**Kick-off: desktop handwriting plotter**

We supply office machines to schools, clinics and small firms through dealers. Their staff fill in forms, cards and notebooks by hand, often the same text many times. They need a desktop plotter that writes with an ordinary pen from a computer. We plan 2,000 a year.

**What it writes on**
- A4 sheets lying sideways. The pen must reach at least 250 x 190 mm of the sheet.
- Open notebooks, 260 mm wide with pages 171 mm deep. One half lies under the pen, about 2 mm thick. The other half must hang freely over the front edge.
- Pages are not flat. The line must not break where the page sinks or rises by 2 mm.

**How it writes**
- It takes pens of 9 to 12 mm diameter and up to 30 g, changed by hand without tools.
- The pen presses on the page with 0.5 to 2 N.
- It writes at 100 mm/s and travels between strokes at 150 mm/s.
- Between strokes the point clears a flat page by at least 3 mm. Lifting or lowering takes no more than 0.2 s.
- A stroke drawn twice falls within 0.2 mm of itself.

**Where it stands**
- On an office desk, in rooms up to 35 °C, with paper dust.
- Within 480 mm wide, 380 mm deep and 220 mm high. This includes everything that moves, but not the leads behind it.
- No more than 5 kg, so that one person can put it away.

**What it connects to**
- Our 12 V, 5 A desk adapter, with a 5.5 x 2.1 mm barrel plug. The machine is rated at 24 W while writing.
- A computer, through a USB-B cable.
- One switch on the machine must cut the power to all motors.

**Service**
Dealers repair these machines at the counter. Belts, motors and electronics, if used, must come off with ordinary hand tools, and wearing parts should be standard trade sizes.

Processes and suppliers are open.

# The design

All sizes are in mm. x runs right from the middle, y back from the front face and z up from the desk.

## What the brief loads

The pen presses with 2 N at most, so inertia sets the forces. I choose 2 m/s², which reaches 100 mm/s within 2.5 mm. I estimate the moving parts at 1.3 kg, so they need 1.3 × 2 = 2.6 N. I allow another 5 N for wheels and leads.

## Decisions

**1. The paper stands still.** A moving table needs the sheet's 210 plus 190 of travel, which is 400 deep against the 380 allowed. A closed frame would put a bar where the book hangs. So a gantry rolls front to back on two side rails, a carriage rolls across its beam, and nothing crosses the front above the bed.

**2. Slotted profile is both frame and track.** Rails and beam are 20 x 20 aluminium V-slot. Two 8 mm steel rods would sag 4 × 414³ / (48 × 210,000 × 201) = 0.14 under an 8 N carriage. The profile, with a second moment of about 6,900 mm⁴, sags 8 × 414³ / (48 × 69,000 × 6,900) = 0.025. Small V wheels on shielded bearings run in its slots. Each side has two wheels above the rail, 44 apart, and one below. The carriage has four. Eccentric spacers on one wheel per side and on the carriage's lower pair take out the play.

**3. Each side of the gantry has its own motor.** With one driven side, 5 N of drag at the other, 390 away, would put 5 × 390 / 44 = 44 N sideways on the wheels, shared by both sides, and skew the beam. Two NEMA 17 motors avoid that. At 0.8 A each holds 0.17 N m, or 0.17 / 0.00637 = 27 N at a 20-tooth pulley, and I count on 18 N at speed. The need is about 8 N, even if one side carries it all. A third motor of the same type drives the carriage.

**4. The Y belts run under the bed.** The motors stand on top at the rear, shafts down. Hung below, their 34 mm bodies would leave 4 to the desk. A steel arm from each side plate reaches under the rail to the belt. At its narrow part, 27 N on a lever of 37 bends a 2 x 16 section: 27 × 37 / (2 × 16² / 6) = 12 MPa. The belt runs 13.5 above that section and also twists it: 27 × 13.5 / (16 × 2² / 3) = 17 MPa. Both are low for steel. A toothed jaw holds both belt ends. The X belt stays fixed in the beam's top slot and rises over the carriage's pulley.

**5. A cam lifts the pen, and the page carries it.** A solenoid would slam. A screw of 2 mm lead would have to make four turns in 0.2 s, or 1,200 rpm, for the 8 mm used here. An 18 mm disc, bored 5 off centre, lifts a ball bearing behind the pen plate by up to 10. A plain bar there would rub, and bar and cam would both wear as parts of our own. The bearing is a bought 623ZZ, 10 across, on an M3 screw, and it rolls. On the 3.2 of width that they share, 2 N presses steel on brass with √(2 × 74,000 / (π × 3.2 × 3.2)) = 68 MPa, which is low for brass.

The plate slides on a 9 mm miniature guide. With the cam turned by a from its top, the bearing's middle stands 5 × cos a + √(14² − (5 × sin a)²) above the shaft: 16.9 at 47°, 13.1 at 90° and 9.0 at 180°. So from 47° to 90° the point drops 3.8 onto the page. The cam then runs on to 180°, which leaves 4.1 for the pen to follow a dip. The load on the cam is about 2 N × 5.3 mm = 0.011 N m plus friction. The flat motor gives 0.06.

**6. Weight gives most of the pen force.** The slide weighs about 84 g, or 0.8 N, and pens add 0.1 to 0.3 N. A light spring adds 0.5 N. Its rate is 79,000 × 0.4⁴ / (8 × 5.6³ × 28) = 0.05 N/mm, so a page 2 higher or lower changes its pull by 0.1 N. The page feels 1.3 to 1.7 N, give or take the guide's drag.

**7. One V seat takes all pens.** The holder's V centres pens of 8 to 13, and a thumbscrew presses from the front. The pen's height is set by hand: the controller holds the cam at 90°, its touch-down angle, and the user lets the pen down until its point meets the page.

**8. The bed is one folded steel sheet.** Its top is 368 x 314 and 2 thick. Front tabs and a rear flange hold the rail ends and turn under to take the feet. A black aluminium platen with engraved scales, a stop strip and a bought lever clip locate the paper.

**9. Leads and board stay out of the way.** The board hangs under the rear of the bed in a vented steel cover, with its sockets and the power switch facing back. The carriage's leads run in one 10 mm conduit, 490 long against the 445 that the far front corner needs. Bushes, saddles and conduit open sideways, so a lead comes out with its plugs on.

## How 2,000 a year are made

- **Laser and brake:** bed, side plates and cover, in steel, powder coated. New shapes need no tools.
- **Laser and drilling jig:** carriage plate (5) and motor plate (6), aluminium.
- **Laser:** platen, nameplate, acrylic pen plate and paper stop.
- **Sawn stock:** rails and beam. The pen holder is sawn from its own extrusion, then milled.
- **Turned:** cam, thumbscrew, wheel spacers.
- **Moulded:** 8,000 rubber feet and 4,000 belt jaws. Their shapes justify a mould.
- **Coiled:** the pen spring. **Soldered:** the control board.
- **Bought:** motors, wheels, eccentrics, belts, pulleys, idlers, guide, lift bearing, clip, connectors and screws.

## Order of assembly

1. Press the clinch fasteners into the bed. Fit platen, stop, clip, feet and idlers.
2. Fit pulleys to the base motors and screw the motors in from below.
3. Build each side plate with its wheels, roll it onto its rail and fit the end stops. Set the rails between the bed's tabs.
4. Thread the Y belts and screw their jaws to the arms.
5. Build the carriage between its two plates, add the pen slide, and roll it onto the beam.
6. Set the beam on the pins in the side plates. Tighten its screws before the rail screws.
7. Thread and pinch the X belt. Slide the base motors back to tension the Y belts, then set the eccentrics.
8. Fit board, leads and cover.

For service, four screws release the cover, and each base motor comes off with four more, once its belt is freed at the jaw. Hexagon keys and small spanners do all of it.

## Check against the brief

| Target | Verdict |
|---|---|
| 250 x 190 on A4 | Met: about 277 x 208, from the sheet's left edge to the pen's limit at x 135 |
| Hanging half of a notebook | Met: no bar crosses the front |
| Page 2 up or down | Met in travel: 4 down, or 2 with the pen set 2 too high. Set by eye, a pen only 0.8 too low would take the clearance on a flat page down to 3. So the controller holds the cam at its touch-down angle while the user lets the pen down onto the page. On a 2 rise the raised pen still clears by 1.8 |
| Pens 9 to 12, 30 g, no tools | Met: 8 to 13, held by a thumbscrew; the pen force includes the 30 g |
| 0.5 to 2 N | 1.3 to 1.7 N by calculation; guide drag to be tested, and above 0.3 N it calls for a lighter spring |
| 100 and 150 mm/s | Planned at 110 and 167, with force in hand; to be tested |
| 3 clearance, 0.2 s | Clearance met: 3.8; the time is planned at 0.1 s, but a lift from 180° turns the cam 133°, which takes at least 0.14 s at the pen motor's 920° a second; to be tested |
| Repeat within 0.2 | To be tested: one full step is 40 / 200 = 0.2, so it relies on microsteps |
| 480 x 380 x 220 | Met: 431 x 341 x 197, with a 12 mm pen and both ends of travel in the depth |
| 5 kg | 4.2 to 4.6 kg, estimated; to be weighed |
| 12 V, 24 W writing | To be tested: 1.8 A × 12 = 22 W, estimated; short peaks reach 25 W. The buyer must say whether the 24 W covers peaks; if so, the drivers' current must come down |
| Adapter and USB plugs | Met: a 5.5 x 2.1 jack and a USB-B socket, both facing the rear |
| 35 °C, paper dust | To be tested; bearing shields and guide wipers are the only seals |
| One switch | Met: it breaks the 12 V to all four drivers, though it sits at the rear |
| Hand tools, trade sizes | Hand tools: met, though the carriage must be taken apart to free its rear motor. Trade sizes: met for belts, wheels, guide and lift bearing. The cam is our own part, but the bearing rolls on it at 68 MPa and nothing rubs there |

Weak spots still open:

- The motors run without feedback or home switches, so a lost step spoils the page. The user pushes the head to its starting corner, where the two rear stops square the gantry. The cam finds zero by stalling on a screw head. I must ask the buyer whether starting by hand will do; if not, home switches must be added.
- The carriage can travel to x 164, but the clip's bar begins at 139. Only the software stops the pen short of it, at 135. The beam needs a mechanical stop there, which isn't in the model yet.
- The holder's screws catch only 2.25 to 2.75 of thread in the guide block, because acrylic sheet varies in thickness. Their tightening torque must be set for the 2.25.
- The conduit's loop needs at least 50 of free space behind the bed. The user's guide has to state this.

design.py (build123d, millimetres) builds the pieces and their assembly, and ends with product, the parts list, where each made piece names the folder of its shop programs. Its other words: bodies: what moves as one, the first standing still; joins: how the copies of a body hold; joints: a tree, each at 0 in the pose drawn; after: joints that move first; holds_by: the pair that keeps a setting, or hand, or load; stops: copies that meet at the end of a range; couples: gears, screws, belts and cables; followers: pushed along until they touch; springs: their two ends; cables: drawn only; order: each copy with the way it comes from, and how far; show: about six seconds of the product at work; comes_out: pulls right out; prop: only held or worked on; bends: pressed aside as the other moves; yearly: how many are made in a year; spec: the ratings, loads, sizes and flows of such a product; drives: what moves each axis; tools: tool points with their payload. Part 1 of 3:

FILE: design.py
"""Desktop handwriting plotter: an open-front A4 bed, a belt-driven gantry and carriage, and a cam-lifted pen."""

import math

from build123d import *


# Screws: clearance holes, pitches and head sizes (diameter, height, key)
CLEAR = {3: 3.4, 4: 4.5, 5: 5.5}
PITCH = {3: 0.5, 4: 0.7, 5: 0.8}
BUTTON = {3: (5.7, 1.65, 2), 4: (7.6, 2.2, 2.5), 5: (9.5, 2.75, 3)}
CAP = {3: (5.5, 3, 2.5)}
SUNK = {3: (6.72, 1.86, 2)}
NUT = {3: (5.5, 2.4, 4), 4: (7, 3.2, 5), 5: (8, 4.7, 6.2)}  # across flats, height, height with a nylon ring
WASHER = {3: (3.2, 9, 0.8), 4: (4.3, 9, 0.8), 5: (5.3, 10, 0.5)}  # DIN 9021, ISO 7089, DIN 137 pressed flat
CLINCH_HOLE, CLINCH_NUT = 4.2, (6.3, 1.5, 0.9)  # self-clinching M3 nuts and standoffs; the nut's diameter, height and shank
LEAD_IN = 0.3  # chamfer where an axle or a pin enters

# V-slot profile, 20 series, slot 6
PROFILE = 20
PROFILE_R = 1.5
SLOT_MOUTH, SLOT_NECK, SLOT_ROOM, SLOT_FLOOR = 9.2, 6.2, 11, 6.3
SLOT_LIP, SLOT_DEPTH = 1.8, 5.8
CORE_D = 4.2
END_THREAD = 14
RAIL_L, RAIL_X, RAIL_Z = 310, 195, 31

# Bed: its corner tabs bend down to take the rails, and back under to take the feet
SHEET, BEND_R = 2, 1.5
BEND_OUT = SHEET + BEND_R
BED_W, BED_D, BED_TOP = 368, RAIL_L + 2 * SHEET, 40
BED_UNDER = BED_TOP - SHEET
TAB_X, TAB_H, EAR_R = 153, 20, 1
TAB_RETURN, FOOT_SETBACK = 12, 8  # the longest return that clears the gooseneck punch
REAR_RETURN = (152, 172)
REAR_GAP = (-20, 120)  # opening in the rear flange for the board's sockets
RELIEF = 2
FOOT_H, FOOT_TOP_D, FOOT_END_D = BED_TOP - TAB_H, 17.5, 14.5
FOOT_WELL_D, FOOT_FLOOR = 9.4, 6
FRONT_FOOT, REAR_FOOT = (175, FOOT_SETBACK), (162, BED_D - FOOT_SETBACK)
LEAD_HOLE_X, LEAD_HOLE_D = 132, 14  # the leads' plugs pass before the split bush goes in
MOUNT_REACH, MOUNT_T = 15.5, 2  # the conduit's tie mount, on a stud behind the right hole
SADDLE_Y, SADDLE_X, LANES = 255, -45, {"Y": 216, "X": 209, "Z": 202}  # where the leads run under the bed
VENT_L, VENT_W, VENT_Y = 19, 2, (305, 309.5)

# Platen with its centimetre scales, paper stop and nameplate
PLATEN_W, PLATEN_D, PLATEN_T, PLATEN_R, PLATEN_Y = 340, 234, 1, 6, 4
PLATEN_TOP = BED_TOP + PLATEN_T
GRID_X, GRID_Y, GRID_STEP, GRID_COUNT = -155, 8, 10, (30, 22)
GRID_LINE, GRID_DEPTH, GRID_TICK = 0.4, 0.3, 8  # the ticks end outside an A4 sheet; under it the platen is smooth
STOP_L, STOP_W, STOP_T, STOP_AT, STOP_SCREWS = 100, 10, 2, (51, 233), 75
NAMEPLATE, NAMEPLATE_Y = (58, 38, 0.5), 284

# NEMA 17 steppers
MOTOR_W, MOTOR_HOLES, MOTOR_PILOT, MOTOR_PILOT_H, SHAFT_D, SHAFT_FLAT = 42.3, 31, 22, 2, 5, 0.5
MOTOR_L, MOTOR_CAPS, MOTOR_SHAFT = 34, (10, 9), 22
FLAT_MOTOR_L, FLAT_MOTOR_CAPS, FLAT_MOTOR_SHAFT = 20, (7, 8), 20
MOTOR_THREAD, MOTOR_SOCKET = 4.5, 4.5  # depth of the tapped holes; lead socket from the rear face
PILOT_HOLE = 22.5
Y_MOTOR_X, Y_MOTOR_Y = 162, 290
TAKE_UP, TAKE_UP_HOLE = 2, 5  # each Y motor slides on its pilot to tension its belt to 15 N

# GT2 belts and pulleys
BELT_PITCH, BELT_W, BELT_BACK, BELT_TOOTH, TOOTH_R = 2, 6, 0.63, 0.75, 0.6
PULLEY_TEETH, PULLEY_D, PULLEY_FLANGE_D, PULLEY_FACE, PULLEY_FLANGE, PULLEY_HUB = 20, 12.22, 16, 7, 1, 6.5
MM_PER_DEGREE = PULLEY_TEETH * BELT_PITCH / 360
Y_BELT_Z, IDLER_Y, IDLER_FLANGE_D, IDLER_W, IDLER_RING_D, IDLER_POST = 27.5, 16, 18, 9, 5, 8
BELT_OUTSIDE = Y_MOTOR_X + PULLEY_D / 2 + BELT_BACK

# Mini V wheels on MR105ZZ bearings
WHEEL_D, WHEEL_W, WHEEL_TREAD = 15.2, 8.8, 5.8
BEARING_D, BEARING_W, INNER_RING_D, BEARING_GAP = 10, 4, 6.8, 1
WHEEL_HUB = 2 * BEARING_W + BEARING_GAP
WHEEL_OFF = PROFILE / 2 + WHEEL_D / 2 - (SLOT_MOUTH - WHEEL_TREAD) / 2  # axle from the profile's centre
SPACER_L, SPACER_D, SPACER_BORE, SPACER_NOSE = 7.5, 8, 5.1, 1.5
ECCENTRIC, ECCENTRIC_SEAT, HEAD_SHIM = 0.5, 7, 0.5
PLATE_OFF = WHEEL_HUB / 2 + SPACER_L  # plate from the profile's centre

# Gantry; the side plate is measured from the truck's middle at the height of the rail's centre
TRUCK_Y, TRUCK_WHEELS = 230, 44
SIDE_X = RAIL_X + PLATE_OFF
BEAM_L, BEAM_Y, BEAM_Z = 2 * SIDE_X, 222, 116
SIDE_W, SIDE_TOP, SIDE_KNEE, SIDE_CROWN, SIDE_KEEL = 66, 97, 54, 15, -24
WING_W, WING_FROM, WING_TO, WING_R = 8, -9, 66, 1.5
ARM_W, ARM_UNDER, ARM_TOP, ARM_FLARE = 16, -18, 2, 21  # reaches under the rail, and widens past the wheel to back the belt's clamp
ARM_REACH = SIDE_X - BELT_OUTSIDE
CLAMP_Y, CLAMP_TEETH, CLAMP_T, CLAMP_EDGES = TRUCK_Y - 17, 6, 3.5, (-11, 5.5)  # teeth on each end of the belt; edges from the belt's middle
CLAMP_L = 2 * CLAMP_TEETH * BELT_PITCH
CLAMP_SCREWS, CLAMP_DROP = 12, 7  # below the belt's return run, 17.5 clear of the bed
BEAM_PIN, BEAM_PIN_L, BEAM_PIN_HOLE, BEAM_PIN_PITCH = 3, 6, 2.98, 13  # two under each end of the beam set it level
TAIL_SLOT, TAIL_Z, TAIL_L = (8, 2.5), 123.5, 7
ANCHOR_X = 197
BELT_RUN = WHEEL_OFF - (WHEEL_D + BELT_BACK) / 2  # middle of the X belt's back, above the beam's centre
ANCHOR_TIP = BEAM_Z + PROFILE / 2 - SLOT_DEPTH + BELT_BACK + BELT_TOOTH

# Carriage; its plates are measured from the beam's centre
HEAD_X, HEAD_W, HEAD_R, PLATE_T = 76, 54, 5, 5
CARRIAGE_WHEELS = 42
CARRIAGE_TOP, CARRIAGE_BOTTOM = 75, -26
MOTOR_PLATE_W, MOTOR_PLATE_T, MOTOR_PLATE_TOP, MOTOR_PLATE_BOTTOM = 58, 6, 55, -25
X_MOTOR_UP, Z_MOTOR_UP = 22, 53
AXLE_HOLE, AXLE_FLOAT = 5.2, 6.5  # the lower axles float in the front plate as the eccentrics turn
CARRIAGE_FACE = BEAM_Y - PLATE_OFF - PLATE_T
MOTOR_FACE = BEAM_Y + PLATE_OFF + MOTOR_PLATE_T
CONDUIT_D, CONDUIT_BEND = 10, 33
CONDUIT_SCREW, CONDUIT_LEAN = (20, 48), 30  # its P-clip leans toward the arch
P_CLIP_BORE, P_CLIP_W, P_CLIP_T, P_CLIP_REACH = 9.5, 8, 1.25, 10  # it squeezes the conduit by 0.5

# Pen lift: MGN9C guide, eccentric cam and spring
GUIDE_L, GUIDE_W, GUIDE_H, GUIDE_PITCH, GUIDE_UP = 55, 9, 6.5, 20, 10.5
BLOCK_L, BLOCK_W, BLOCK_H, BLOCK_HOLES, BLOCK_UP, BLOCK_THREAD = 29, 20, 10, (15, 10), 22, 3
CAM_D, CAM_THROW, CAM_W, CAM_GAP, CAM_SCREW, CAM_CHAMFER = 18, 5, 8.5, 0.5, 2.8, 0.3
STROKE = 2 * CAM_THROW
OVERTRAVEL = 1.5  # of the slide beyond each end of the cam's stroke; holes and stock can take up 1
CAM_STOP_ANGLE = 45  # a screw's head meets the cam's flank this far from its crown when the pen is right up
LIFT_BORE, LIFT_D, LIFT_W, LIFT_SHIM = 3, 10, 4, 0.5  # ball bearing that rolls on the cam, and the shim that keeps its outer ring off the pen plate
LIFT_UP = Z_MOTOR_UP + CAM_THROW + (CAM_D + LIFT_D) / 2
SPRING_D, SPRING_WIRE, SPRING_FREE, SPRING_COILS, SPRING_FOOT_UP, SPRING_OFF = 6, 0.4, 22.5, 28, -21, 4.7  # 0.5 N with the pen on the page
STOP_SLOT_W, SHAFT_SLOT_W = 5, 7

# Pen plate, holder and pen; the plate's and the holder's heights are from the beam's centre
PEN_PLATE_H, PEN_PLATE_UP, PEN_PLATE_HOLE = 100, 29, 3.6
PEN_PLATE_FACE = CARRIAGE_FACE - BLOCK_H - PLATE_T
SIDE_SCREW_X, SPRING_SCREW_UP, STOP_SCREW_UP = 13.5, 12.5, 3
SPRING_POST_D, SPRING_POST_RIM = 4, 5  # the hooks, 5.2 inside, pass over the rim into the groove
SPRING_L = SPRING_SCREW_UP - SPRING_FOOT_UP + (SPRING_POST_D + 3) / 2 + SPRING_WIRE  # the hooks bear on the far sides of post and anchor
# The pen plate is extruded sheet to ISO 7823-2, 4.75 to 5.25 thick: the holder's screws take 2.25 to 2.75 of the block's 3 of thread, and never reach its floor
HOLDER_W, HOLDER_L, HOLDER_T, HOLDER_UP = 21, 44, 4.5, -13
RING_W, RING_OUT, RING_H, RING_R, RING_BORE, VEE_R = 17, 25, 20, 4, 13.2, 2
PEN_D, PEN_L, PEN_OUT, PEN_TIP_Z = 10, 125, 11, 72
PEN_Y = PEN_PLATE_FACE - PEN_OUT
THUMB_BITE = 0.04  # of the tightened thumbscrew into the pen
THUMB_THREAD, THUMB_D, THUMB_H, THUMB_L, THUMB_UP, THUMB_NECK, THUMB_CHAMFER = 4, 12.5, 4, 12, 12, (3, 1.6), 0.5

# Lever clip and notebook
CLIP_AT, CLIP_EYES, CLIP_T = (163, 119), 89, 0.8
CLIP_SCREWS = [(-0.5, 1 + 24 * k) for k in (-1, 0, 1)]
CLIP_HINGE, CLIP_PIVOT = (-5.5, 5), (-16, 8)  # x, z of the bar's hinge; y, z of the lever's pivot
BOOK_W, BOOK_PAGE, BOOK_T, BOOK_RIGHT, BOOK_SPINE, BOOK_SKEW = 260, 171, 2, 155, 53, 1

# Control board under the nameplate; its own x runs against the machine's, as it hangs parts down
BOARD_W, BOARD_D, BOARD_T, BOARD_R, BOARD_AT = 100, 80, 1.6, 2, (62.5, 272)
BOARD_HOLES = [(x, y) for x in (-34, 34) for y in (-7, 36)]
POST_UPPER, POST_LOWER = 6, 18
BOARD_Z = BED_UNDER - POST_UPPER
MOTOR_PORTS = {"Y right": -36, "X": -12, "Z": 12, "Y left": 36}
JACK_X, JACK_Y, USB_X, USB_Y, SWITCH_PORT_Y = 18, 26.8, -14, 25.5, 8  # y of each socket's first pin
COVER_T, COVER_R, COVER_X, COVER_FRONT, COVER_REAR, COVER_H = 1.5, 1.5, (-18, 118), 230, 314.5, 26.5
COVER_Z = BOARD_Z - BOARD_T - POST_LOWER - COVER_T
ROCKER_X, ROCKER_Z, ROCKER_HOLE, JACK_HOLE, USB_HOLE = -2, 25, (19.2, 12.9), 11, (13, 12)
JACK_AXIS, USB_AXIS, SOCKET_PROUD = 6.5, 5.5, 0.5
PH6, XH4, XH2 = (14, 5, 4.5, 3.5), (12.4, 6.1, 11.5, 6), (7.4, 6.1, 11.5, 6)  # JST sockets: width, height, depth, pocket
JACK, USB = (9, 11, 14.4), (12, 11, 16.4)  # DC-005 and USB-B: width, height, depth
PLUG_GRIP, WIRE_D = 0.06, 1.2

X_STOP_REACH = 12.1  # the carriage's wheels meet the belt's anchor screws
X_END = ANCHOR_X - X_STOP_REACH - CARRIAGE_WHEELS / 2
Y_STOPS, Y_STOP_REACH = (44, 290), 11.6  # the lower wheels meet screws in the rails' bottom slots
X_RANGE = (-X_END - HEAD_X, X_END - HEAD_X)
Y_RANGE = (Y_STOPS[0] + Y_STOP_REACH - TRUCK_Y, Y_STOPS[1] - Y_STOP_REACH - TRUCK_Y)

X, Y, Z = Vector(1, 0, 0), Vector(0, 1, 0), Vector(0, 0, 1)
LOW = (Align.CENTER, Align.CENTER, Align.MIN)
HIGH = (Align.CENTER, Align.CENTER, Align.MAX)
SIDES = (-1, 1)
MOTOR_CORNERS = [(i * MOTOR_HOLES / 2, j * MOTOR_HOLES / 2) for i in SIDES for j in SIDES]
BLOCK_CORNERS = [(i * BLOCK_HOLES[0] / 2, j * BLOCK_HOLES[1] / 2) for i in SIDES for j in SIDES]
BOARD_POSTS = [(BOARD_AT[0] - x, BOARD_AT[1] + y) for x, y in BOARD_HOLES]
FEET = [(s * x, y) for x, y in (FRONT_FOOT, REAR_FOOT) for s in SIDES]
Y_MOTOR_SCREWS = [(s * Y_MOTOR_X + x, Y_MOTOR_Y + y) for s in SIDES for x, y in MOTOR_CORNERS]
IDLER_AXLES = [(s * Y_MOTOR_X, IDLER_Y) for s in SIDES]
STOP_HOLES = [(STOP_AT[0] + s * STOP_SCREWS / 2, STOP_AT[1]) for s in SIDES]
CLIP_HOLES = [(CLIP_AT[0] + x, CLIP_AT[1] + y) for x, y in CLIP_SCREWS]
MOUNT_STUD = (LEAD_HOLE_X, Y_MOTOR_Y + MOUNT_REACH)
TRUCK_AXLES = [(-TRUCK_WHEELS / 2, WHEEL_OFF), (TRUCK_WHEELS / 2, WHEEL_OFF), (0, -WHEEL_OFF)]
UPPER_AXLES = [(s * CARRIAGE_WHEELS / 2, WHEEL_OFF) for s in SIDES]
LOWER_AXLES = [(s * CARRIAGE_WHEELS / 2, -WHEEL_OFF) for s in SIDES]
ECCENTRIC_SEATS = [(x + math.copysign(ECCENTRIC, -x), y) for x, y in LOWER_AXLES]
GUIDE_HOLES = [(0, GUIDE_UP + k * GUIDE_PITCH) for k in (-1, 0, 1)]
CLAMP_HOLES = [(CLAMP_Y - TRUCK_Y + s * CLAMP_SCREWS / 2, Y_BELT_Z - CLAMP_DROP - RAIL_Z) for s in SIDES]
BEAM_PINS = [(BEAM_Y - TRUCK_Y + s * BEAM_PIN_PITCH / 2, BEAM_Z - RAIL_Z - (PROFILE + BEAM_PIN) / 2) for s in SIDES]
CAM_STOP = tuple(Vector(0, Z_MOTOR_UP + CAM_THROW) + Y.rotate(Axis.Z, -CAM_STOP_ANGLE) * (CAM_D + CAP[3][0]) / 2)[:2]
X_MOTOR_SCREWS = [(x, X_MOTOR_UP + y) for x, y in MOTOR_CORNERS]
Z_MOTOR_SCREWS = [(x, Z_MOTOR_UP + y) for x, y in MOTOR_CORNERS]
HOLDER_SCREWS = [(x, BLOCK_UP + y) for x, y in BLOCK_CORNERS]
LIFT_AXLE = (0, LIFT_UP)
SPRING_SCREW, STOP_SCREW, SPRING_FOOT = (-SIDE_SCREW_X, SPRING_SCREW_UP), (SIDE_SCREW_X, STOP_SCREW_UP), (-SIDE_SCREW_X, SPRING_FOOT_UP)


def span(x0, x1, y0, y1):
    """The corners of a rectangle, anticlockwise."""
    (x0, x1), (y0, y1) = sorted((x0, x1)), sorted((y0, y1))
    return [(x0, y0), (x1, y0), (x1, y1), (x0, y1)]


def corners_at(sketch, *points):
    """The vertices of a sketch nearest to the points."""
    return [sketch.vertices().sort_by_distance((*p, 0))[0] for p in points]


# ---------------------------------------------------------------- base

def bed_openings():
    """What the laser cuts out of the bed's flat top."""
    with BuildSketch() as openings:
        with Locations([(s * Y_MOTOR_X, Y_MOTOR_Y) for s in SIDES]):
            SlotCenterToCenter(TAKE_UP, PILOT_HOLE, rotation=90)
        with Locations([(s * LEAD_HOLE_X, Y_MOTOR_Y) for s in SIDES]):
            Circle(LEAD_HOLE_D / 2)
        with Locations(BOARD_POSTS):
            Circle(CLEAR[3] / 2)
        with Locations([(BOARD_AT[0], y) for y in VENT_Y]):
            SlotOverall(VENT_L, VENT_W)
    return openings.sketch


def make_bed():
    under, ear_z = SHEET - TAB_H, RAIL_Z - BED_UNDER
    with BuildSketch(Plane.YZ) as folded:
        with Locations((BED_D / 2, SHEET - TAB_H / 2)):
            RectangleRounded(BED_D, TAB_H, BEND_OUT)
            RectangleRounded(BED_D - 2 * SHEET, TAB_H - 2 * SHEET, BEND_R, mode=Mode.SUBTRACT)
        Polygon(span(TAB_RETURN, BED_D - TAB_RETURN, under, under + SHEET), align=None, mode=Mode.SUBTRACT)
    with BuildPart() as bed:
        extrude(folded.sketch, BED_W / 2, both=True)
        with BuildSketch(Plane.XY.offset(under)):  # open front, and the gap in the rear flange
            Polygon(span(-TAB_X, TAB_X, 0, BEND_OUT), align=None)
            Polygon(span(*REAR_GAP, BED_D - BEND_OUT - SHEET / 2, BED_D), align=None)
        extrude(amount=TAB_H, mode=Mode.SUBTRACT)
        with BuildSketch(Plane.XY.offset(under)):  # the returns stay only under the feet
            Polygon(span(-TAB_X, TAB_X, 0, TAB_RETURN), align=None)
            Polygon(span(-BED_W / 2, BED_W / 2, BED_D - TAB_RETURN, BED_D), align=None)
            for s in SIDES:
                Polygon(span(s * REAR_RETURN[0], s * REAR_RETURN[1], BED_D - TAB_RETURN, BED_D), align=None, mode=Mode.SUBTRACT)
        extrude(amount=BEND_OUT, mode=Mode.SUBTRACT)
        with BuildSketch():  # roof over the board, between two reliefs
            Polygon(span(REAR_GAP[0] + RELIEF, REAR_GAP[1] - RELIEF, BED_D - TAB_RETURN, BED_D), align=None)
        extrude(amount=SHEET)
        for face in (SHEET, BED_D):  # ears over the rails' ends
            with BuildSketch(Plane.XZ.offset(-face)):
                with Locations([(s * RAIL_X, ear_z) for s in SIDES]):
                    RectangleRounded(PROFILE, PROFILE, EAR_R)
                    Circle(CLEAR[5] / 2, mode=Mode.SUBTRACT)
                for s in SIDES:
                    Polygon(span(s * BED_W / 2, s * (RAIL_X - PROFILE / 2), under + BEND_OUT, -BEND_R), align=None)
            extrude(amount=SHEET)
        extrude(bed_openings(), SHEET, mode=Mode.SUBTRACT)
        with BuildSketch():
            with Locations(Y_MOTOR_SCREWS):
                Circle(TAKE_UP_HOLE / 2)
            with Locations(STOP_HOLES + CLIP_HOLES + IDLER_AXLES):
                Circle(CLINCH_HOLE / 2)
            with Locations(MOUNT_STUD):
                Circle(3 / 2)
        extrude(amount=SHEET, mode=Mode.SUBTRACT)
        with BuildSketch(Plane.XY.offset(under)):
            with Locations(FEET):
                Circle(CLEAR[4] / 2)
        extrude(amount=SHEET, mode=Mode.SUBTRACT)
    return bed.part


def platen_blank():
    with BuildSketch() as blank:
        with Locations((0, PLATEN_Y + PLATEN_D / 2)):
            RectangleRounded(PLATEN_W, PLATEN_D, PLATEN_R)
        with Locations(STOP_HOLES + CLIP_HOLES):
            Circle(CLEAR[3] / 2, mode=Mode.SUBTRACT)
    return blank.sketch


def make_platen():
    wide, deep = (n * GRID_STEP for n in GRID_COUNT)
    with BuildPart() as platen:
        extrude(platen_blank(), PLATEN_T)
        with BuildSketch(Plane.XY.offset(PLATEN_T)):
            with Locations((GRID_X + wide / 2, GRID_Y + deep / 2)):
                Rectangle(wide + GRID_LINE, deep + GRID_LINE)
                Rectangle(wide - GRID_LINE, deep - GRID_LINE, mode=Mode.SUBTRACT)
            with Locations((GRID_X + wide / 2, GRID_Y + GRID_TICK / 2)):
                with GridLocations(GRID_STEP, 0, GRID_COUNT[0] - 1, 1):
                    Rectangle(GRID_LINE, GRID_TICK)
            with Locations((GRID_X + GRID_TICK / 2, GRID_Y + deep / 2)):
                with GridLocations(0, GRID_STEP, 1, GRID_COUNT[1] - 1):
                    Rectangle(GRID_TICK, GRID_LINE)
        extrude(amount=-GRID_DEPTH, mode=Mode.SUBTRACT)
    return platen.part


def slot_section():
    """The section of rails and beam."""
    top = PROFILE / 2
    half = [(SLOT_MOUTH / 2, top), (SLOT_NECK / 2, top - (SLOT_MOUTH - SLOT_NECK) / 2), (SLOT_NECK / 2, top - SLOT_LIP), (SLOT_ROOM / 2, top - SLOT_LIP),
            (SLOT_ROOM / 2, top - SLOT_DEPTH + (SLOT_ROOM - SLOT_FLOOR) / 2), (SLOT_FLOOR / 2, top - SLOT_DEPTH)]
    with BuildSketch() as section:
        RectangleRounded(PROFILE, PROFILE, PROFILE_R)
        with PolarLocations(0, 4):
            Polygon(half[::-1] + [(-x, y) for x, y in half], align=None, mode=Mode.SUBTRACT)
        Circle(CORE_D / 2, mode=Mode.SUBTRACT)
    return section.sketch


def slotted_bar(length):
    with BuildPart() as bar:
        extrude(slot_section(), length / 2, both=True)
        with Locations([(0, 0, s * (length - END_THREAD) / 2) for s in SIDES]):  # M5 in each end
            Cylinder(5 / 2, END_THREAD, mode=Mode.SUBTRACT)
    return bar.part


def make_side_rail():
    return slotted_bar(RAIL_L)


def make_beam():
    return slotted_bar(BEAM_L)


def make_foot():
    with BuildPart() as foot:
        with BuildSketch(Plane.XZ) as half:
            Polygon((FOOT_WELL_D / 2 + 0.3, 0), (FOOT_END_D / 2, 0), (FOOT_TOP_D / 2, FOOT_H), (CLEAR[4] / 2, FOOT_H), (CLEAR[4] / 2, FOOT_H - FOOT_FLOOR),
                    (FOOT_WELL_D / 2, FOOT_H - FOOT_FLOOR), align=None)
            fillet(corners_at(half, (FOOT_END_D / 2, 0)), 1)
        revolve(axis=Axis.Z)
    return foot.part


def paper_stop_blank():
    with BuildSketch() as blank:
        RectangleRounded(STOP_L, STOP_W, 1)
        with GridLocations(STOP_SCREWS, 0, 2, 1):
            Circle(CLEAR[3] / 2, mode=Mode.SUBTRACT)
    return blank.sketch


def make_paper_stop():
    with BuildPart() as stop:
        extrude(paper_stop_blank(), STOP_T)
    return stop.part


def nameplate_blank():
    with BuildSketch() as blank:
        RectangleRounded(*NAMEPLATE[:2], 2)
    return blank.sketch


def make_nameplate():
    with BuildPart() as plate:
        extrude(nameplate_blank(), NAMEPLATE[2])
    return plate.part


# ---------------------------------------------------------------- gantry

def side_plate_web():
    """The flat part of a side plate, between the bends of its wing and its arm."""
    front, rear, heel = -SIDE_W / 2 + BEND_OUT, SIDE_W / 2, ARM_UNDER + BEND_OUT
    notch, keel = front + ARM_W + 4, 7
    beam = (BEAM_Y - TRUCK_Y, BEAM_Z - RAIL_Z)
    with BuildSketch() as web:
        Polygon((front, heel), (notch, heel), (-keel, SIDE_KEEL), (keel, SIDE_KEEL), (rear, heel), (rear, SIDE_KNEE), (SIDE_CROWN, SIDE_TOP), (front, SIDE_TOP), align=None)
        fillet(corners_at(web, (-keel, SIDE_KEEL), (keel, SIDE_KEEL), (SIDE_CROWN, SIDE_TOP)), 4)
        fillet(corners_at(web, (rear, heel), (rear, SIDE_KNEE), (front, SIDE_TOP)), 8)
        with Locations(TRUCK_AXLES[1:]):
            Circle(AXLE_HOLE / 2, mode=Mode.SUBTRACT)
        with Locations(beam):
            Circle(CLEAR[5] / 2, mode=Mode.SUBTRACT)
        with Locations((beam[0], TAIL_Z - RAIL_Z)):  # the belt's end is pulled through here
            RectangleRounded(*TAIL_SLOT, 0.5, mode=Mode.SUBTRACT)
    return web.sketch


def make_side_plate_right():
    front = -SIDE_W / 2 + BEND_OUT
    with BuildPart() as plate:
        with BuildSketch(Plane.YZ.offset(front)):  # arm
            with Locations((ARM_UNDER + SIDE_TOP / 2, (SHEET - ARM_REACH) / 2)):
                RectangleRounded(SIDE_TOP, ARM_REACH + SHEET, BEND_OUT)
                RectangleRounded(SIDE_TOP - 2 * SHEET, ARM_REACH - SHEET, BEND_R, mode=Mode.SUBTRACT)
            Polygon(span(ARM_UNDER, ARM_TOP, -ARM_REACH, SHEET), align=None, mode=Mode.INTERSECT)
        extrude(amount=CLAMP_L)
        with BuildSketch(Plane.XZ):  # narrow beside the lower wheel
            Polygon((front + ARM_W, SHEET), (front + ARM_W, -ARM_FLARE), (front + CLAMP_L, ARM_W - CLAMP_L - ARM_FLARE), (front + CLAMP_L, SHEET), align=None)
        extrude(amount=SIDE_TOP, both=True, mode=Mode.SUBTRACT)
        with Locations([(x, y, SHEET - ARM_REACH) for x, y in CLAMP_HOLES]):  # M3
            Cylinder(3 / 2, SHEET, align=HIGH, mode=Mode.SUBTRACT)
        extrude(side_plate_web(), SHEET)
        with Locations((TRUCK_AXLES[0][0] + ECCENTRIC, WHEEL_OFF, SHEET)):
            Hole(ECCENTRIC_SEAT / 2, SHEET)
        with Locations([(x, y, SHEET) for x, y in BEAM_PINS]):
            Hole(BEAM_PIN_HOLE / 2, SHEET)
        with BuildSketch(Plane.XZ.offset(-WING_TO)):  # wing
            with Locations((front, BEND_OUT)):
                Circle(BEND_OUT)
                Circle(BEND_R, mode=Mode.SUBTRACT)
            Polygon(span(-SIDE_W / 2, front, 0, BEND_OUT), align=None, mode=Mode.INTERSECT)
        extrude(amount=WING_TO - WING_FROM)
        with BuildSketch(Plane.YZ.offset(-SIDE_W / 2)) as wing:
            Polygon(span(WING_FROM, WING_TO, BEND_OUT, WING_W), align=None)
            fillet(corners_at(wing, (WING_FROM, WING_W), (WING_TO, WING_W)), WING_R)
        extrude(amount=SHEET)
    return plate.part


def make_side_plate_left():
    with BuildPart() as plate:
        mirror(make_side_plate_right(), Plane.XY)
    return plate.part


def belt_clamp_body():
    with BuildPart() as body:
        with BuildSketch():
            with Locations((0, sum(CLAMP_EDGES) / 2)):
                RectangleRounded(CLAMP_L, CLAMP_EDGES[1] - CLAMP_EDGES[0], 1.5)
        extrude(amount=CLAMP_T, taper=1)
    return body.part


def make_belt_clamp():
    """A toothed jaw for GT2 belt. Its face z = 0 is screwed hard onto the arm, so the belt is caught by its teeth and needs no squeeze."""
    depth, width = BELT_BACK + BELT_TOOTH - TOOTH_R, BELT_W - 0.1  # the channel holds both ends by their edges until it is screwed on
    with BuildPart() as clamp:
        add(belt_clamp_body())
        with BuildSketch(Plane.XZ):
            Polygon(span(-CLAMP_L / 2, CLAMP_L / 2, 0, depth), align=None)
            with Locations((0, depth)):
                with GridLocations(BELT_PITCH, 0, 2 * CLAMP_TEETH, 1):
                    Circle(TOOTH_R + 0.03)
        extrude(amount=width / 2, both=True, mode=Mode.SUBTRACT)
        with Locations([(s * CLAMP_SCREWS / 2, -CLAMP_DROP, CLAMP_T) for s in SIDES]):
            Hole(CLEAR[3] / 2)
    return clamp.part


def make_wheel_spacer():
    """Its nose bears on the bearing's inner ring only."""
    with BuildPart() as spacer:
        with BuildSketch(Plane.XZ):
            step = (SPACER_D - INNER_RING_D) / 2
            Polygon((SPACER_BORE / 2, 0), (SPACER_D / 2, 0), (SPACER_D / 2, SPACER_L - SPACER_NOSE), (INNER_RING_D / 2, SPACER_L - SPACER_NOSE + step),
                    (INNER_RING_D / 2, SPACER_L), (SPACER_BORE / 2, SPACER_L), align=None)
        revolve(axis=Axis.Z)
        chamfer(spacer.edges().filter_by(GeomType.CIRCLE).group_by(SortBy.RADIUS)[0], LEAD_IN)
    return spacer.part


# ---------------------------------------------------------------- carriage and pen slide

def carriage_plate_blank():
    with BuildSketch() as blank:
        with Locations((0, (CARRIAGE_TOP + CARRIAGE_BOTTOM) / 2)):
            RectangleRounded(HEAD_W, CARRIAGE_TOP - CARRIAGE_BOTTOM, HEAD_R)
        with Locations((0, Z_MOTOR_UP)):
            Circle(PILOT_HOLE / 2, mode=Mode.SUBTRACT)
        with Locations((STOP_SCREW[0], STOP_SCREW[1] - STROKE / 2)):  # keeps the block on its rail when the slide is lifted by hand
            SlotOverall(STROKE + 3 + 2 * OVERTRAVEL, STOP_SLOT_W, rotation=90, mode=Mode.SUBTRACT)
    return blank.sketch


def make_carriage_plate():
    with BuildPart() as plate:
        extrude(carriage_plate_blank(), PLATE_T)
        with Locations(Plane.XY.offset(PLATE_T)):
            with Locations(UPPER_AXLES):
                CounterSinkHole(AXLE_HOLE / 2, AXLE_HOLE / 2 + LEAD_IN, counter_sink_angle=90)
            with Locations(LOWER_AXLES):
                Hole(AXLE_FLOAT / 2)
            with Locations(Z_MOTOR_SCREWS):
                Hole(CLEAR[3] / 2)
            with Locations(GUIDE_HOLES + [SPRING_FOOT, CAM_STOP]):  # M3
                Hole(3 / 2)
    return plate.part


def motor_plate_blank():
    with BuildSketch() as blank:
        with Locations((0, (MOTOR_PLATE_TOP + MOTOR_PLATE_BOTTOM) / 2)):
            RectangleRounded(MOTOR_PLATE_W, MOTOR_PLATE_TOP - MOTOR_PLATE_BOTTOM, HEAD_R)
        with Locations((0, X_MOTOR_UP)):
            Circle(PILOT_HOLE / 2, mode=Mode.SUBTRACT)
    return blank.sketch


def make_motor_plate():
    with BuildPart() as plate:
        extrude(motor_plate_blank(), MOTOR_PLATE_T)
        with Locations(Plane.XY.offset(MOTOR_PLATE_T)):
            with Locations(X_MOTOR_SCREWS):
                CounterSinkHole(CLEAR[3] / 2, SUNK[3][0] / 2, counter_sink_angle=90)
            with Locations(ECCENTRIC_SEATS):
                Hole(ECCENTRIC_SEAT / 2)
            with Locations(CONDUIT_SCREW):  # M3
                Hole(3 / 2)
            with Locations(UPPER_AXLES):  # M5
                CounterSinkHole(5 / 2, 5 / 2 + LEAD_IN, counter_sink_angle=90)
    return plate.part


def pen_plate_blank():
    with BuildSketch() as blank:
        with Locations((0, PEN_PLATE_UP)):
            RectangleRounded(HEAD_W, PEN_PLATE_H, HEAD_R)
        with Locations(HOLDER_SCREWS + [LIFT_AXLE, SPRING_SCREW, STOP_SCREW]):
            Circle(PEN_PLATE_HOLE / 2, mode=Mode.SUBTRACT)
        with Locations((0, Z_MOTOR_UP + (STROKE - 1) / 2)):  # clears the motor's shaft, behind the pen; 1 shorter at the top, which leaves 3.2 under the lift axle's hole
            SlotCenterToCenter(STROKE + 2 * OVERTRAVEL - 1, SHAFT_SLOT_W, rotation=90, mode=Mode.SUBTRACT)
    return blank.sketch


def make_pen_plate():
    with BuildPart() as plate:
        extrude(pen_plate_blank(), PLATE_T)
    return plate.part


def make_cam():
    """A disc about the origin; the motor's shaft passes through it off centre."""
    with BuildPart() as cam:
        Cylinder(CAM_D / 2, CAM_W, align=LOW)
        chamfer(cam.edges().filter_by(GeomType.CIRCLE), CAM_CHAMFER)
        with Locations((0, -CAM_THROW, CAM_W)):
            Hole(SHAFT_D / 2)
        with BuildSketch(Plane.XZ.offset(CAM_THROW)):  # M3 for the set screw
            with Locations((0, CAM_SCREW)):
                Circle(3 / 2)
        extrude(amount=-CAM_D, mode=Mode.SUBTRACT)
    return cam.part


def holder_section():
    """Flange and ring; the V at the back of the ring centres pens of 8 to 13."""
    apex = -PEN_OUT + PEN_D / 2 * math.sqrt(2)
    flank = RING_BORE / 2 / math.sqrt(2)
    with BuildSketch() as seat:
        with Locations((0, apex - 2 * flank)):
            Circle(RING_BORE / 2)
        Polygon((0, apex), (-flank, apex - flank), (0, apex - 2 * flank), (flank, apex - flank), align=None)
        fillet(corners_at(seat, (0, apex)), VEE_R)
    with BuildSketch() as section:
        Polygon(span(-HOLDER_W / 2, HOLDER_W / 2, -HOLDER_T, 0), align=None)
        Polygon(span(-RING_W / 2, RING_W / 2, -RING_OUT, 0), align=None)
        fillet(section.vertices().group_by(Axis.Y)[1], 0.5)
        fillet(section.vertices().group_by(Axis.Y)[0], RING_R)
        add(seat.sketch, mode=Mode.SUBTRACT)
    return section.sketch


def make_pen_holder():
    with BuildPart() as holder:
        extrude(holder_section(), HOLDER_L, dir=Z)
        with BuildSketch(Plane.XY.offset(RING_H)):
            Polygon(span(-HOLDER_W, HOLDER_W, -RING_OUT - 1, -HOLDER_T), align=None)
        extrude(amount=HOLDER_L, mode=Mode.SUBTRACT)
        with BuildSketch(Plane.XZ):  # MGN9C hole pattern
            with Locations([(x, z - HOLDER_UP) for x, z in HOLDER_SCREWS]):
                Circle(CLEAR[3] / 2)
        extrude(amount=HOLDER_T, mode=Mode.SUBTRACT)
        with BuildSketch(Plane.XZ.offset(PEN_OUT)):  # M4
            with Locations((0, THUMB_UP)):
                Circle(THUMB_THREAD / 2)
        extrude(amount=RING_OUT, mode=Mode.SUBTRACT)
    return holder.part


def make_thumbscrew():
    """M4, with a knurled head."""
    with BuildPart() as screw:
        Cylinder(THUMB_D / 2, THUMB_H, align=LOW)
        Cylinder(THUMB_THREAD / 2, THUMB_L, align=HIGH)
        rims = screw.edges().filter_by(GeomType.CIRCLE).group_by(Axis.Z)
        chamfer(rims[0] + rims[-1] + [rims[1].sort_by(SortBy.RADIUS)[-1]], THUMB_CHAMFER)
        with BuildSketch():  # thread relief
            Circle(THUMB_THREAD / 2)
            Circle(THUMB_NECK[0] / 2, mode=Mode.SUBTRACT)
        extrude(amount=-THUMB_NECK[1], mode=Mode.SUBTRACT)
    return screw.part


def make_pen_spring():
    mean = SPRING_D - SPRING_WIRE
    with BuildPart() as spring:
        with BuildSketch(Plane.XY.offset(mean - SPRING_WIRE / 2)):
            Circle(SPRING_D / 2)
            Circle(SPRING_D / 2 - SPRING_WIRE, mode=Mode.SUBTRACT)
        extrude(amount=SPRING_L - 2 * mean + SPRING_WIRE)
        with BuildSketch(Plane.XZ):  # a hook at each end
            with Locations((0, mean / 2), (0, SPRING_L - mean / 2)):
                Circle(SPRING_D / 2)
                Circle(SPRING_D / 2 - SPRING_WIRE, mode=Mode.SUBTRACT)
            Polygon(span(mean / 2 - SPRING_WIRE / 4, mean / 2 + SPRING_WIRE / 4, mean / 2, SPRING_L - mean / 2), align=None)
        extrude(amount=SPRING_WIRE / 2, both=True)
    return spring.part


# ---------------------------------------------------------------- electrics

def make_control_board():
    with BuildPart() as board:
        with BuildSketch():
            RectangleRounded(BOARD_W, BOARD_D, BOARD_R)
            with Locations(BOARD_HOLES):
                Circle(3.2 / 2, mode=Mode.SUBTRACT)
            with Locations((USB_X, USB_Y + 4.7)):  # legs of the USB-B socket
                with GridLocations(12, 0, 2, 1):
                    Circle(2.3 / 2, mode=Mode.SUBTRACT)
            with Locations((JACK_X, JACK_Y)):  # tags of the DC-005 jack
                with Locations((0, 0), (0, 6), Location((-4.7, 3, 0), 90)):
                    SlotOverall(3, 1, mode=Mode.SUBTRACT)
        extrude(amount=BOARD_T)
    return board.part


def cover_ports():
    """The openings in the cover's rear wall: x as in the machine, y up from the cover's underside."""
    parts_side = BOARD_Z - BOARD_T - COVER_Z
    with BuildSketch() as ports:
        with Locations((BOARD_AT[0] - JACK_X, parts_side - JACK_AXIS)):  # barrel plug 5.5 x 2.1
            Circle(JACK_HOLE / 2)
        with Locations((BOARD_AT[0] - USB_X, parts_side - USB_AXIS)):  # USB-B
            RectangleRounded(*USB_HOLE, 0.5)
        with Locations((ROCKER_X, ROCKER_Z - COVER_Z)):  # KCD1 rocker switch
            Rectangle(*ROCKER_HOLE)
    return ports.sketch


def cover_vents():
    with BuildSketch() as vents:
        with Locations((BOARD_AT[0], COVER_FRONT + 20)):  # under the drivers
            with GridLocations(10, 0, 9, 1):
                SlotOverall(18, 3, rotation=90)
    return vents.sketch


def make_board_cover():
    (left, right), out = COVER_X, COVER_T + COVER_R
    with BuildPart() as cover:
        with BuildSketch(Plane.XZ.offset(-COVER_FRONT)):  # floor and side walls
            with Locations(((left + right) / 2, COVER_H)):
                RectangleRounded(right - left, 2 * COVER_H, out)
                RectangleRounded(right - left - 2 * COVER_T, 2 * (COVER_H - COVER_T), COVER_R, mode=Mode.SUBTRACT)
            Polygon(span(left, right, 0, COVER_H), align=None, mode=Mode.INTERSECT)
        extrude(amount=COVER_FRONT - COVER_REAR + out)
        with BuildSketch(Plane.YZ.offset(left + out)):  # rear wall
            with Locations((COVER_REAR - COVER_H, COVER_H)):
                RectangleRounded(2 * COVER_H, 2 * COVER_H, out)
                RectangleRounded(2 * (COVER_H - COVER_T), 2 * (COVER_H - COVER_T), COVER_R, mode=Mode.SUBTRACT)
            Polygon(span(COVER_REAR - out, COVER_REAR, 0, COVER_H), align=None, mode=Mode.INTERSECT)
        extrude(amount=right - left - 2 * out)
        extrude(cover_vents(), COVER_T, mode=Mode.SUBTRACT)
        with BuildSketch(Plane.XZ.offset(-COVER_REAR)):
            add(cover_ports())
        extrude(amount=COVER_T, mode=Mode.SUBTRACT)
        with Locations([(x, y, COVER_T) for x, y in BOARD_POSTS]):
            Hole(CLEAR[3] / 2, COVER_T)
    return cover.part


# ---------------------------------------------------------------- bought: fasteners

def ring(bore, outside, height):
    with BuildPart() as part:
        Cylinder(outside / 2, height, align=LOW)
        Cylinder(bore / 2, height, align=LOW, mode=Mode.SUBTRACT)
    return part.part


def socket_screw(outline, top, key, depth):
    """A screw turned from half its outline, with a hexagon socket in its top."""
    with BuildPart() as screw:
        with BuildSketch(Plane.XZ):
            Polygon(outline, align=None)
        revolve(axis=Axis.Z)
        with BuildSketch(Plane.XY.offset(top)):
            RegularPolygon(key / 2, 6, major_radius=False)
        extrude(amount=-depth, mode=Mode.SUBTRACT)
    return screw.part


def shank(d, length):
    return [(0, -length), (0.4 * d, -length), (d / 2, 0.1 * d - length)]


def make_button_screw(d, length):
    head, high, key = BUTTON[d]
    dome = [(head / 2, 0), (head / 2, 0.15 * high), (0.45 * head, 0.4 * high), (0.34 * head, 0.75 * high), (0.2 * head, high), (0, high)]
    return socket_screw(shank(d, length) + [(d / 2, 0)] + dome, high, key, 0.6 * high)


def make_cap_screw(d, length):
    head, high, key = CAP[d]
    return socket_screw(shank(d, length) + [(d / 2, 0), (head / 2, 0), (head / 2, 0.9 * high), (0.45 * head, high), (0, high)], high, key, 0.55 * high)


def make_sunk_screw(d, length):
    head, high, key = SUNK[d]
    return socket_screw(shank(d, length) + [(d / 2, -high), (head / 2, 0), (0, 0)], 0, key, 0.7 * high)


def make_set_screw(d, length):
    return socket_screw(shank(d, length) + [(d / 2, 0), (0, 0)], 0, d / 2, 0.4 * length)


def make_nut(d, locking=False):
    flats, high, crown = NUT[d]
    with BuildPart() as nut:
        with BuildSketch():
            RegularPolygon(flats / 2, 6, major_radius=False)
        extrude(amount=high)
        if locking:
            with Locations((0, 0, high)):
                Cone(0.47 * flats, 0.4 * flats, crown - high, align=LOW)
        Hole(d / 2)
    return nut.part


def make_clinch_nut():
    across, high, shank_l = CLINCH_NUT
    with BuildPart() as nut:
        Cylinder(across / 2, high, align=LOW)
        Cylinder(CLINCH_HOLE / 2, shank_l, align=HIGH)
        Hole(3 / 2)
    return nut.part


def make_pin(d, length, chamfered):
    """A dowel pin with both ends chamfered, or a clinch stud with its tip."""
    with BuildPart() as pin:
        Cylinder(d / 2, length, align=LOW)
        chamfer(pin.edges().filter_by(GeomType.CIRCLE).sort_by(Axis.Z)[-chamfered:], LEAD_IN)
    return pin.part


def make_standoff(length, stud):
    """Brass hexagon, tapped M3 from the top; below, a stud of that length or a second thread."""
    with BuildPart() as post:
        with BuildSketch():
            RegularPolygon(4.7 / 2, 6, major_radius=False)
        extrude(amount=length)
        with Locations((0, 0, length)):
            Cylinder(3 / 2, 5 if stud else length, align=HIGH, mode=Mode.SUBTRACT)
        if stud:
            Cylinder(3 / 2, stud, align=HIGH)
    return post.part


def make_spring_post():
    """Tapped M3, with a groove for the spring's hook."""
    with BuildPart() as post:
        with BuildSketch():
            RegularPolygon(NUT[3][0] / 2, 6, major_radius=False)
        extrude(amount=3.2)
        Cylinder(SPRING_POST_D / 2, 8.4, align=LOW)
        with Locations((0, 0, 7.4)):
            Cylinder(SPRING_POST_RIM / 2, 1, align=LOW)
        Hole(3 / 2)
    return post.part


def make_slot_nut():
    """For slot 6, M5; z = 0 bears under the lips."""
    with BuildPart() as nut:
        with BuildSketch(Plane.YZ):
            half = [(3.8, -2.3), (4.8, -1.3), (4.8, 0), (2.95, 0), (2.95, 1.5)]
            Polygon(half + [(-x, y) for x, y in half[::-1]], align=None)
        extrude(amount=5, both=True)
        Hole(5 / 2)
    return nut.part


def make_eccentric_spacer():
    """The bore lies on z; hexagon and collar stand off it toward +x."""
    with BuildPart() as spacer:
        with BuildSketch():
            with Locations((ECCENTRIC, 0)):
                RegularPolygon(SPACER_D / 2, 6, major_radius=False, rotation=30)
        extrude(amount=SPACER_L - SPACER_NOSE)
        with Locations((ECCENTRIC, 0)):
            Cylinder(ECCENTRIC_SEAT / 2 - 0.04, 1.8, align=HIGH)
        chamfer(spacer.edges().sort_by(Axis.Z)[0], LEAD_IN)
        Hole(SPACER_BORE / 2)
    return spacer.part


# ---------------------------------------------------------------- bought: wheels, belts, guide, motors

def make_wheel_tyre():
    with BuildPart() as tyre:
        Cylinder(WHEEL_D / 2, WHEEL_W)
        chamfer(tyre.edges().filter_by(GeomType.CIRCLE), (WHEEL_W - WHEEL_TREAD) / 2)
        Hole(BEARING_D / 2 - 0.7)
        with Locations([(0, 0, s * (BEARING_GAP + BEARING_W) / 2) for s in SIDES]):
            Cylinder(BEARING_D / 2, BEARING_W, mode=Mode.SUBTRACT)
    return tyre.part


def toothed_wheel(flange_d):
    """GT2, 20 teeth between two flanges; the belt's middle is z = 0."""
    with BuildPart() as wheel:
        with BuildSketch():
            Circle(PULLEY_D / 2)
            with PolarLocations(PULLEY_D / 2 - BELT_TOOTH + TOOTH_R, PULLEY_TEETH):
                Circle(TOOTH_R + 0.08, mode=Mode.SUBTRACT)
        extrude(amount=PULLEY_FACE / 2, both=True)
        with Locations([(0, 0, s * (PULLEY_FACE + PULLEY_FLANGE) / 2) for s in SIDES]):
            Cylinder(flange_d / 2, PULLEY_FLANGE)
    return wheel.part

def make_pulley():
    with BuildPart() as pulley:
        add(toothed_wheel(PULLEY_FLANGE_D))
        with Locations((0, 0, -PULLEY_FACE / 2)):
            Cylinder(PULLEY_FLANGE_D / 2, PULLEY_HUB, align=HIGH)
        Hole(SHAFT_D / 2)
        for way in (X, Y):  # M3 for the set screws
            with Locations(Plane((0, 0, -(PULLEY_FACE + PULLEY_HUB) / 2), z_dir=way)):
                Cylinder(3 / 2, PULLEY_FLANGE_D / 2, align=LOW, mode=Mode.SUBTRACT)
    return pulley.part


def make_idler():
    with BuildPart() as idler:
        add(toothed_wheel(IDLER_FLANGE_D))
        Hole(IDLER_RING_D / 2 + 0.1)
        with Locations([(0, 0, s * IDLER_W / 2) for s in SIDES]):  # its bearings stand a little proud
            Cylinder(IDLER_FLANGE_D / 2, 0.5, mode=Mode.SUBTRACT)
    return idler.part


def toothed_belt(path, teeth):
    """A belt along the middle line of its back; a tooth stands on the left of it at each of the distances."""
    inset = BELT_BACK / 2 + BELT_TOOTH - TOOTH_R
    spots = [(path @ (d / path.length)) + Z.cross(path % (d / path.length)) * inset for d in teeth]
    with BuildPart() as belt:
        with BuildSketch():
            trace(path, BELT_BACK)
            with Locations(spots):
                Circle(TOOTH_R)
        extrude(amount=BELT_W / 2, both=True)
    return belt.part


def make_y_belt():
    """A loop from the motor's pulley, at the origin, to the idler."""
    r, run = (PULLEY_D + BELT_BACK) / 2, Y_MOTOR_Y - IDLER_Y
    with BuildLine() as loop:
        CenterArc((0, 0), r, 0, 180)
        Line((-r, 0), (-r, -run))
        CenterArc((0, -run), r, 180, 180)
        Line((r, -run), (r, 0))
    path, count = loop.wire(), PULLEY_TEETH + 2 * run // BELT_PITCH
    return toothed_belt(path, [path.length * k / count for k in range(count)])


def make_x_belt():
    """Along the beam's upper slot from its right end: under both anchors, and out through the left side plate. The origin is the beam's centre."""
    floor, tail = ANCHOR_TIP - BEAM_Z - BELT_BACK / 2, TAIL_Z - BEAM_Z + BELT_TOOTH / 2
    points = [(SIDE_X - 1, floor), (ANCHOR_X - 7, floor), (ANCHOR_X - 14, BELT_RUN), (14 - ANCHOR_X, BELT_RUN), (7 - ANCHOR_X, floor), (-ANCHOR_X - 5.5, floor),
              (0.5 - SIDE_X, tail), (-SIDE_X - SHEET - TAIL_L, tail)]
    with BuildLine() as line:
        FilletPolyline(points, radius=3)
    path = line.wire()
    return toothed_belt(path, [k * BELT_PITCH for k in range(1, int(path.length / BELT_PITCH))])


def make_x_belt_loop():
    """Where the same belt rises from under one wheel, wraps the pulley and goes down under the other. The origin is the carriage's middle."""
    wheel_r, pulley_r = (WHEEL_D + BELT_BACK) / 2, (PULLEY_D + BELT_BACK) / 2
    half, rise = CARRIAGE_WHEELS / 2, X_MOTOR_UP - WHEEL_OFF
    slope = math.atan2(rise, half) + math.asin((wheel_r + pulley_r) / math.hypot(rise, half))
    foot, peak = half - wheel_r * math.tan(slope / 2), X_MOTOR_UP + pulley_r / math.cos(slope)
    with BuildLine() as line:
        FilletPolyline([(half + 1, BELT_RUN), (foot, BELT_RUN), (0, peak), (-foot, BELT_RUN), (-half - 1, BELT_RUN)], radius=[wheel_r, pulley_r, wheel_r])
    path = line.wire()
    with BuildPart() as loop:
        add(toothed_belt(path, [path.length / 2 + k * BELT_PITCH for k in range(-12, 13)]))
        with BuildSketch():
            Polygon(span(1.5 - half, half - 1.5, BELT_RUN + BELT_BACK / 2, peak), align=None)
        extrude(amount=BELT_W, both=True, mode=Mode.INTERSECT)
    return loop.part


def make_guide_rail():
    with BuildPart() as rail:
        Box(GUIDE_W, GUIDE_L, GUIDE_H, align=LOW)
        with BuildSketch(Plane.XZ):  # raceways
            with Locations([(s * GUIDE_W / 2, 4.5) for s in SIDES]):
                Circle(0.8)
        extrude(amount=GUIDE_L / 2, both=True, mode=Mode.SUBTRACT)
        with Locations([(x, y - GUIDE_UP, GUIDE_H) for x, y in GUIDE_HOLES]):
            CounterBoreHole(3.5 / 2, 6 / 2, 3.5)
    return rail.part


def make_guide_block():
    with BuildPart() as block:
        with BuildSketch(Plane.XZ):
            Polygon(span(-BLOCK_W / 2, BLOCK_W / 2, 2, BLOCK_H), align=None)
            Polygon(span(-GUIDE_W / 2 - 0.05, GUIDE_W / 2 + 0.05, 0, GUIDE_H + 0.05), align=None, mode=Mode.SUBTRACT)
            with Locations([(s * GUIDE_W / 2, 4.5) for s in SIDES]):  # rows of balls
                Circle(0.77)
        extrude(amount=BLOCK_L / 2, both=True)
        with Locations([(0, s * (BLOCK_L / 2 - 2.5), BLOCK_H) for s in SIDES]):  # end caps with wipers
            Box(BLOCK_W, 5, 0.6, mode=Mode.SUBTRACT)
        with Locations([(x, y, BLOCK_H) for x, y in BLOCK_CORNERS]):
            Hole(3 / 2, BLOCK_THREAD)
    return block.part


def make_stepper(length, caps):
    """The face is z = 0, the body lies below it and the lead leaves toward +x."""
    with BuildPart() as motor:
        for top, high, corner in ((0, caps[0], 3.5), (-caps[0], length - sum(caps), 5.5), (caps[1] - length, caps[1], 3.5)):
            with BuildSketch(Plane.XY.offset(top)) as section:
                Rectangle(MOTOR_W, MOTOR_W)
                chamfer(section.vertices(), corner)
                fillet(section.vertices(), 2)
            extrude(amount=-high)
        Cylinder(MOTOR_PILOT / 2, MOTOR_PILOT_H, align=LOW)
        Cylinder(SHAFT_D / 2 + 0.03, 2 * caps[0], mode=Mode.SUBTRACT)
        with Locations(MOTOR_CORNERS):
            Cylinder(3 / 2, MOTOR_THREAD, align=HIGH, mode=Mode.SUBTRACT)
        with Locations([(x, y, -length) for x, y in MOTOR_CORNERS]):
            Cylinder(3, 2, align=LOW, mode=Mode.SUBTRACT)
    return motor.part


def make_stepper_shaft(length, inside):
    with BuildPart() as shaft:
        with Locations((0, 0, -inside)):
            Cylinder((SHAFT_D - 0.01) / 2, inside + length, align=LOW)
        chamfer(shaft.edges().sort_by(Axis.Z)[-1], 0.3)
        with Locations((SHAFT_D - SHAFT_FLAT, 0, MOTOR_PILOT_H + 1)):
            Box(SHAFT_D, SHAFT_D, length, align=LOW, mode=Mode.SUBTRACT)
    return shaft.part


def make_stepper_screw():
    """The head of one of the motor's own tie screws."""
    with BuildPart() as head:
        Cylinder(2.7, 2, align=LOW)
        fillet(head.edges().sort_by(Axis.Z)[-1], 0.8)
        with Locations((0, 0, 2)):
            Box(3, 0.7, 2, mode=Mode.SUBTRACT)
            Box(0.7, 3, 2, mode=Mode.SUBTRACT)
    return head.part


# ---------------------------------------------------------------- bought: plugs and sockets (the mouth is z = 0 and looks along +z)

def make_socket(wide, high, deep, pocket):
    with BuildPart() as socket:
        Box(wide, high, deep, align=HIGH)
        Box(wide - 1.6, high - 1.6, pocket, align=HIGH, mode=Mode.SUBTRACT)
        with Locations((0, high / 2)):  # keyway
            Box(3, 2, pocket, align=HIGH, mode=Mode.SUBTRACT)
    return socket.part


def make_plug(wide, high, pocket):
    """For the socket of these sizes."""
    with BuildPart() as plug:
        Box(wide - 1.6 + PLUG_GRIP, high - 1.6, pocket, align=HIGH)
        with Locations((0, high / 2 - 1)):
            Box(2.8, 1.6, pocket, align=HIGH)
        Box(wide - 0.6, high - 1, 1.5, align=LOW)
    return plug.part


def make_power_jack():
    with BuildPart() as jack:
        Box(*JACK, align=HIGH)
        with Locations((0, JACK_AXIS - JACK[1] / 2)):
            Cylinder(6.3 / 2, 9, align=HIGH, mode=Mode.SUBTRACT)
            with Locations((0, 0, -9)):
                Cylinder(1, 8, align=LOW)
    return jack.part


def make_usb_socket():
    with BuildPart() as socket:
        Box(*USB, align=HIGH)
        with BuildSketch() as mouth:
            Rectangle(8.45, 7.8)
            chamfer(mouth.vertices().group_by(Axis.Y)[-1], 1.4)
            Rectangle(5.6, 3.2, mode=Mode.SUBTRACT)
        extrude(amount=-9, mode=Mode.SUBTRACT)
    return socket.part


def make_rocker_switch():
    with BuildPart() as switch:
        Box(21, 15, 2, align=LOW)
        Box(19, 12.7, 11, align=HIGH)
        with Locations([(s * 3.5, 0, -11) for s in SIDES]):
            Box(0.8, 4.8, 6.1, align=HIGH)
        with BuildSketch(Plane.XZ):
            Polygon((-8.3, 2), (8.3, 2), (8.3, 5.1), (0, 3.6), (-8.3, 3.1), align=None)
        extrude(amount=5, both=True)
    return switch.part


def make_lead_bush():
    """A split snap bushing, which opens to go round the leads; z = 0 is the top of the sheet."""
    r = LEAD_HOLE_D / 2
    with BuildPart() as bush:
        with BuildSketch(Plane.XZ):
            Polygon((r - 1, -4), (r - 0.2, -4), (r + 0.4, -SHEET), (r, -SHEET), (r, 0), (r + 1, 0), (r + 1, 0.8), (r - 1, 0.8), align=None)
        revolve(axis=Axis.Z)
        with Locations((0, r)):
            Box(0.5, r, 10, mode=Mode.SUBTRACT)
    return bush.part


def make_conduit_anchor():
    """A tie mount behind the bush, bolted under z = 0. Its tie lies in one of the conduit's grooves and takes in the Y lead."""
    post = (LEAD_HOLE_D / 2 + 1, LEAD_HOLE_D / 2 + 3.5)
    with BuildPart() as anchor:
        with BuildSketch(Plane.XY.offset(-2.2)):
            SlotCenterToCenter(1.8, CONDUIT_D + 2, rotation=90)
            Polygon(span(-2, 2, 0, post[1]), align=None)
            SlotCenterToCenter(1.8, CONDUIT_D, rotation=90, mode=Mode.SUBTRACT)
        extrude(amount=-2.5)
        with BuildSketch():
            Polygon(span(-4, 4, *post), align=None)
        extrude(amount=-4.7)
        with BuildSketch():
            Polygon(span(-4, 4, post[0], MOUNT_REACH), align=None)
            with Locations((0, MOUNT_REACH)):
                Circle(4)
                Circle(CLEAR[3] / 2, mode=Mode.SUBTRACT)
        extrude(amount=-MOUNT_T)
    return anchor.part


def make_cable_saddle():
    """Its adhesive base is z = 0; leads lie along y, and are pushed in between its two springy lips."""
    with BuildPart() as saddle:
        Box(16, 16, 1.5, align=HIGH)
        Box(10, 5, 13, align=HIGH)
        with Locations((0, 0, -9)):
            Box(7, 5, 5, mode=Mode.SUBTRACT)
            Box(WIRE_D - 0.2, 5, 4, align=HIGH, mode=Mode.SUBTRACT)
    return saddle.part


def make_conduit_clip():
    """A P-clip on z = 0, screwed at the origin, for a conduit along y."""
    r = P_CLIP_BORE / 2
    with BuildPart() as clip:
        with BuildSketch(Plane.XZ):
            Polygon(span(-P_CLIP_REACH, 4, 0, 2 * P_CLIP_T), align=None)
            with Locations((-P_CLIP_REACH, r + P_CLIP_T)):
                Circle(r + P_CLIP_T)
                Circle(r, mode=Mode.SUBTRACT)
        extrude(amount=P_CLIP_W / 2, both=True)
        Cylinder(CLEAR[3] / 2, 2 * P_CLIP_T, align=LOW, mode=Mode.SUBTRACT)
    return clip.part


# ---------------------------------------------------------------- bought: lever clip, pen, notebook

def make_clip_base():
    with BuildPart() as base:
        with BuildSketch():
            RectangleRounded(14, 98, 2)
            with Locations(CLIP_SCREWS):
                Circle(CLEAR[3] / 2, mode=Mode.SUBTRACT)
            with GridLocations(0, CLIP_EYES, 1, 2):  # spare eyes
                Circle(3, mode=Mode.SUBTRACT)
        extrude(amount=CLIP_T)
        with BuildSketch(Plane.YZ.offset(7)) as wall:
            Polygon((-40.4, 0), (40.4, 0), (40.4, 9), (26, 13), (-40.4, 13), align=None)
            fillet(corners_at(wall, (26, 13), (-40.4, 13)), 3)
        extrude(amount=-CLIP_T)
        with BuildSketch(Plane.XY.offset(13)) as lip:  # turned outward along the wall's top
            Polygon(span(7 - CLIP_T, 11, -37, 24), align=None)
            fillet(lip.vertices().group_by(Axis.X)[-1], 3)
        extrude(amount=-CLIP_T)
        for s in SIDES:  # cheeks that carry the bar's hinge
            with BuildSketch(Plane.XZ.offset(s * 40)) as cheek:
                Polygon(span(-7.8, 7, 0, 9), align=None)
                fillet(corners_at(cheek, (-7.8, 9)), 2)
                with Locations(CLIP_HINGE):
                    Circle(1.05, mode=Mode.SUBTRACT)
            extrude(amount=CLIP_T / 2, both=True)
        with BuildSketch(Plane.YZ.offset(7)):  # arbor of lever and spring
            with Locations(CLIP_PIVOT):
                Circle(2)
        extrude(amount=-11.5)
    return base.part
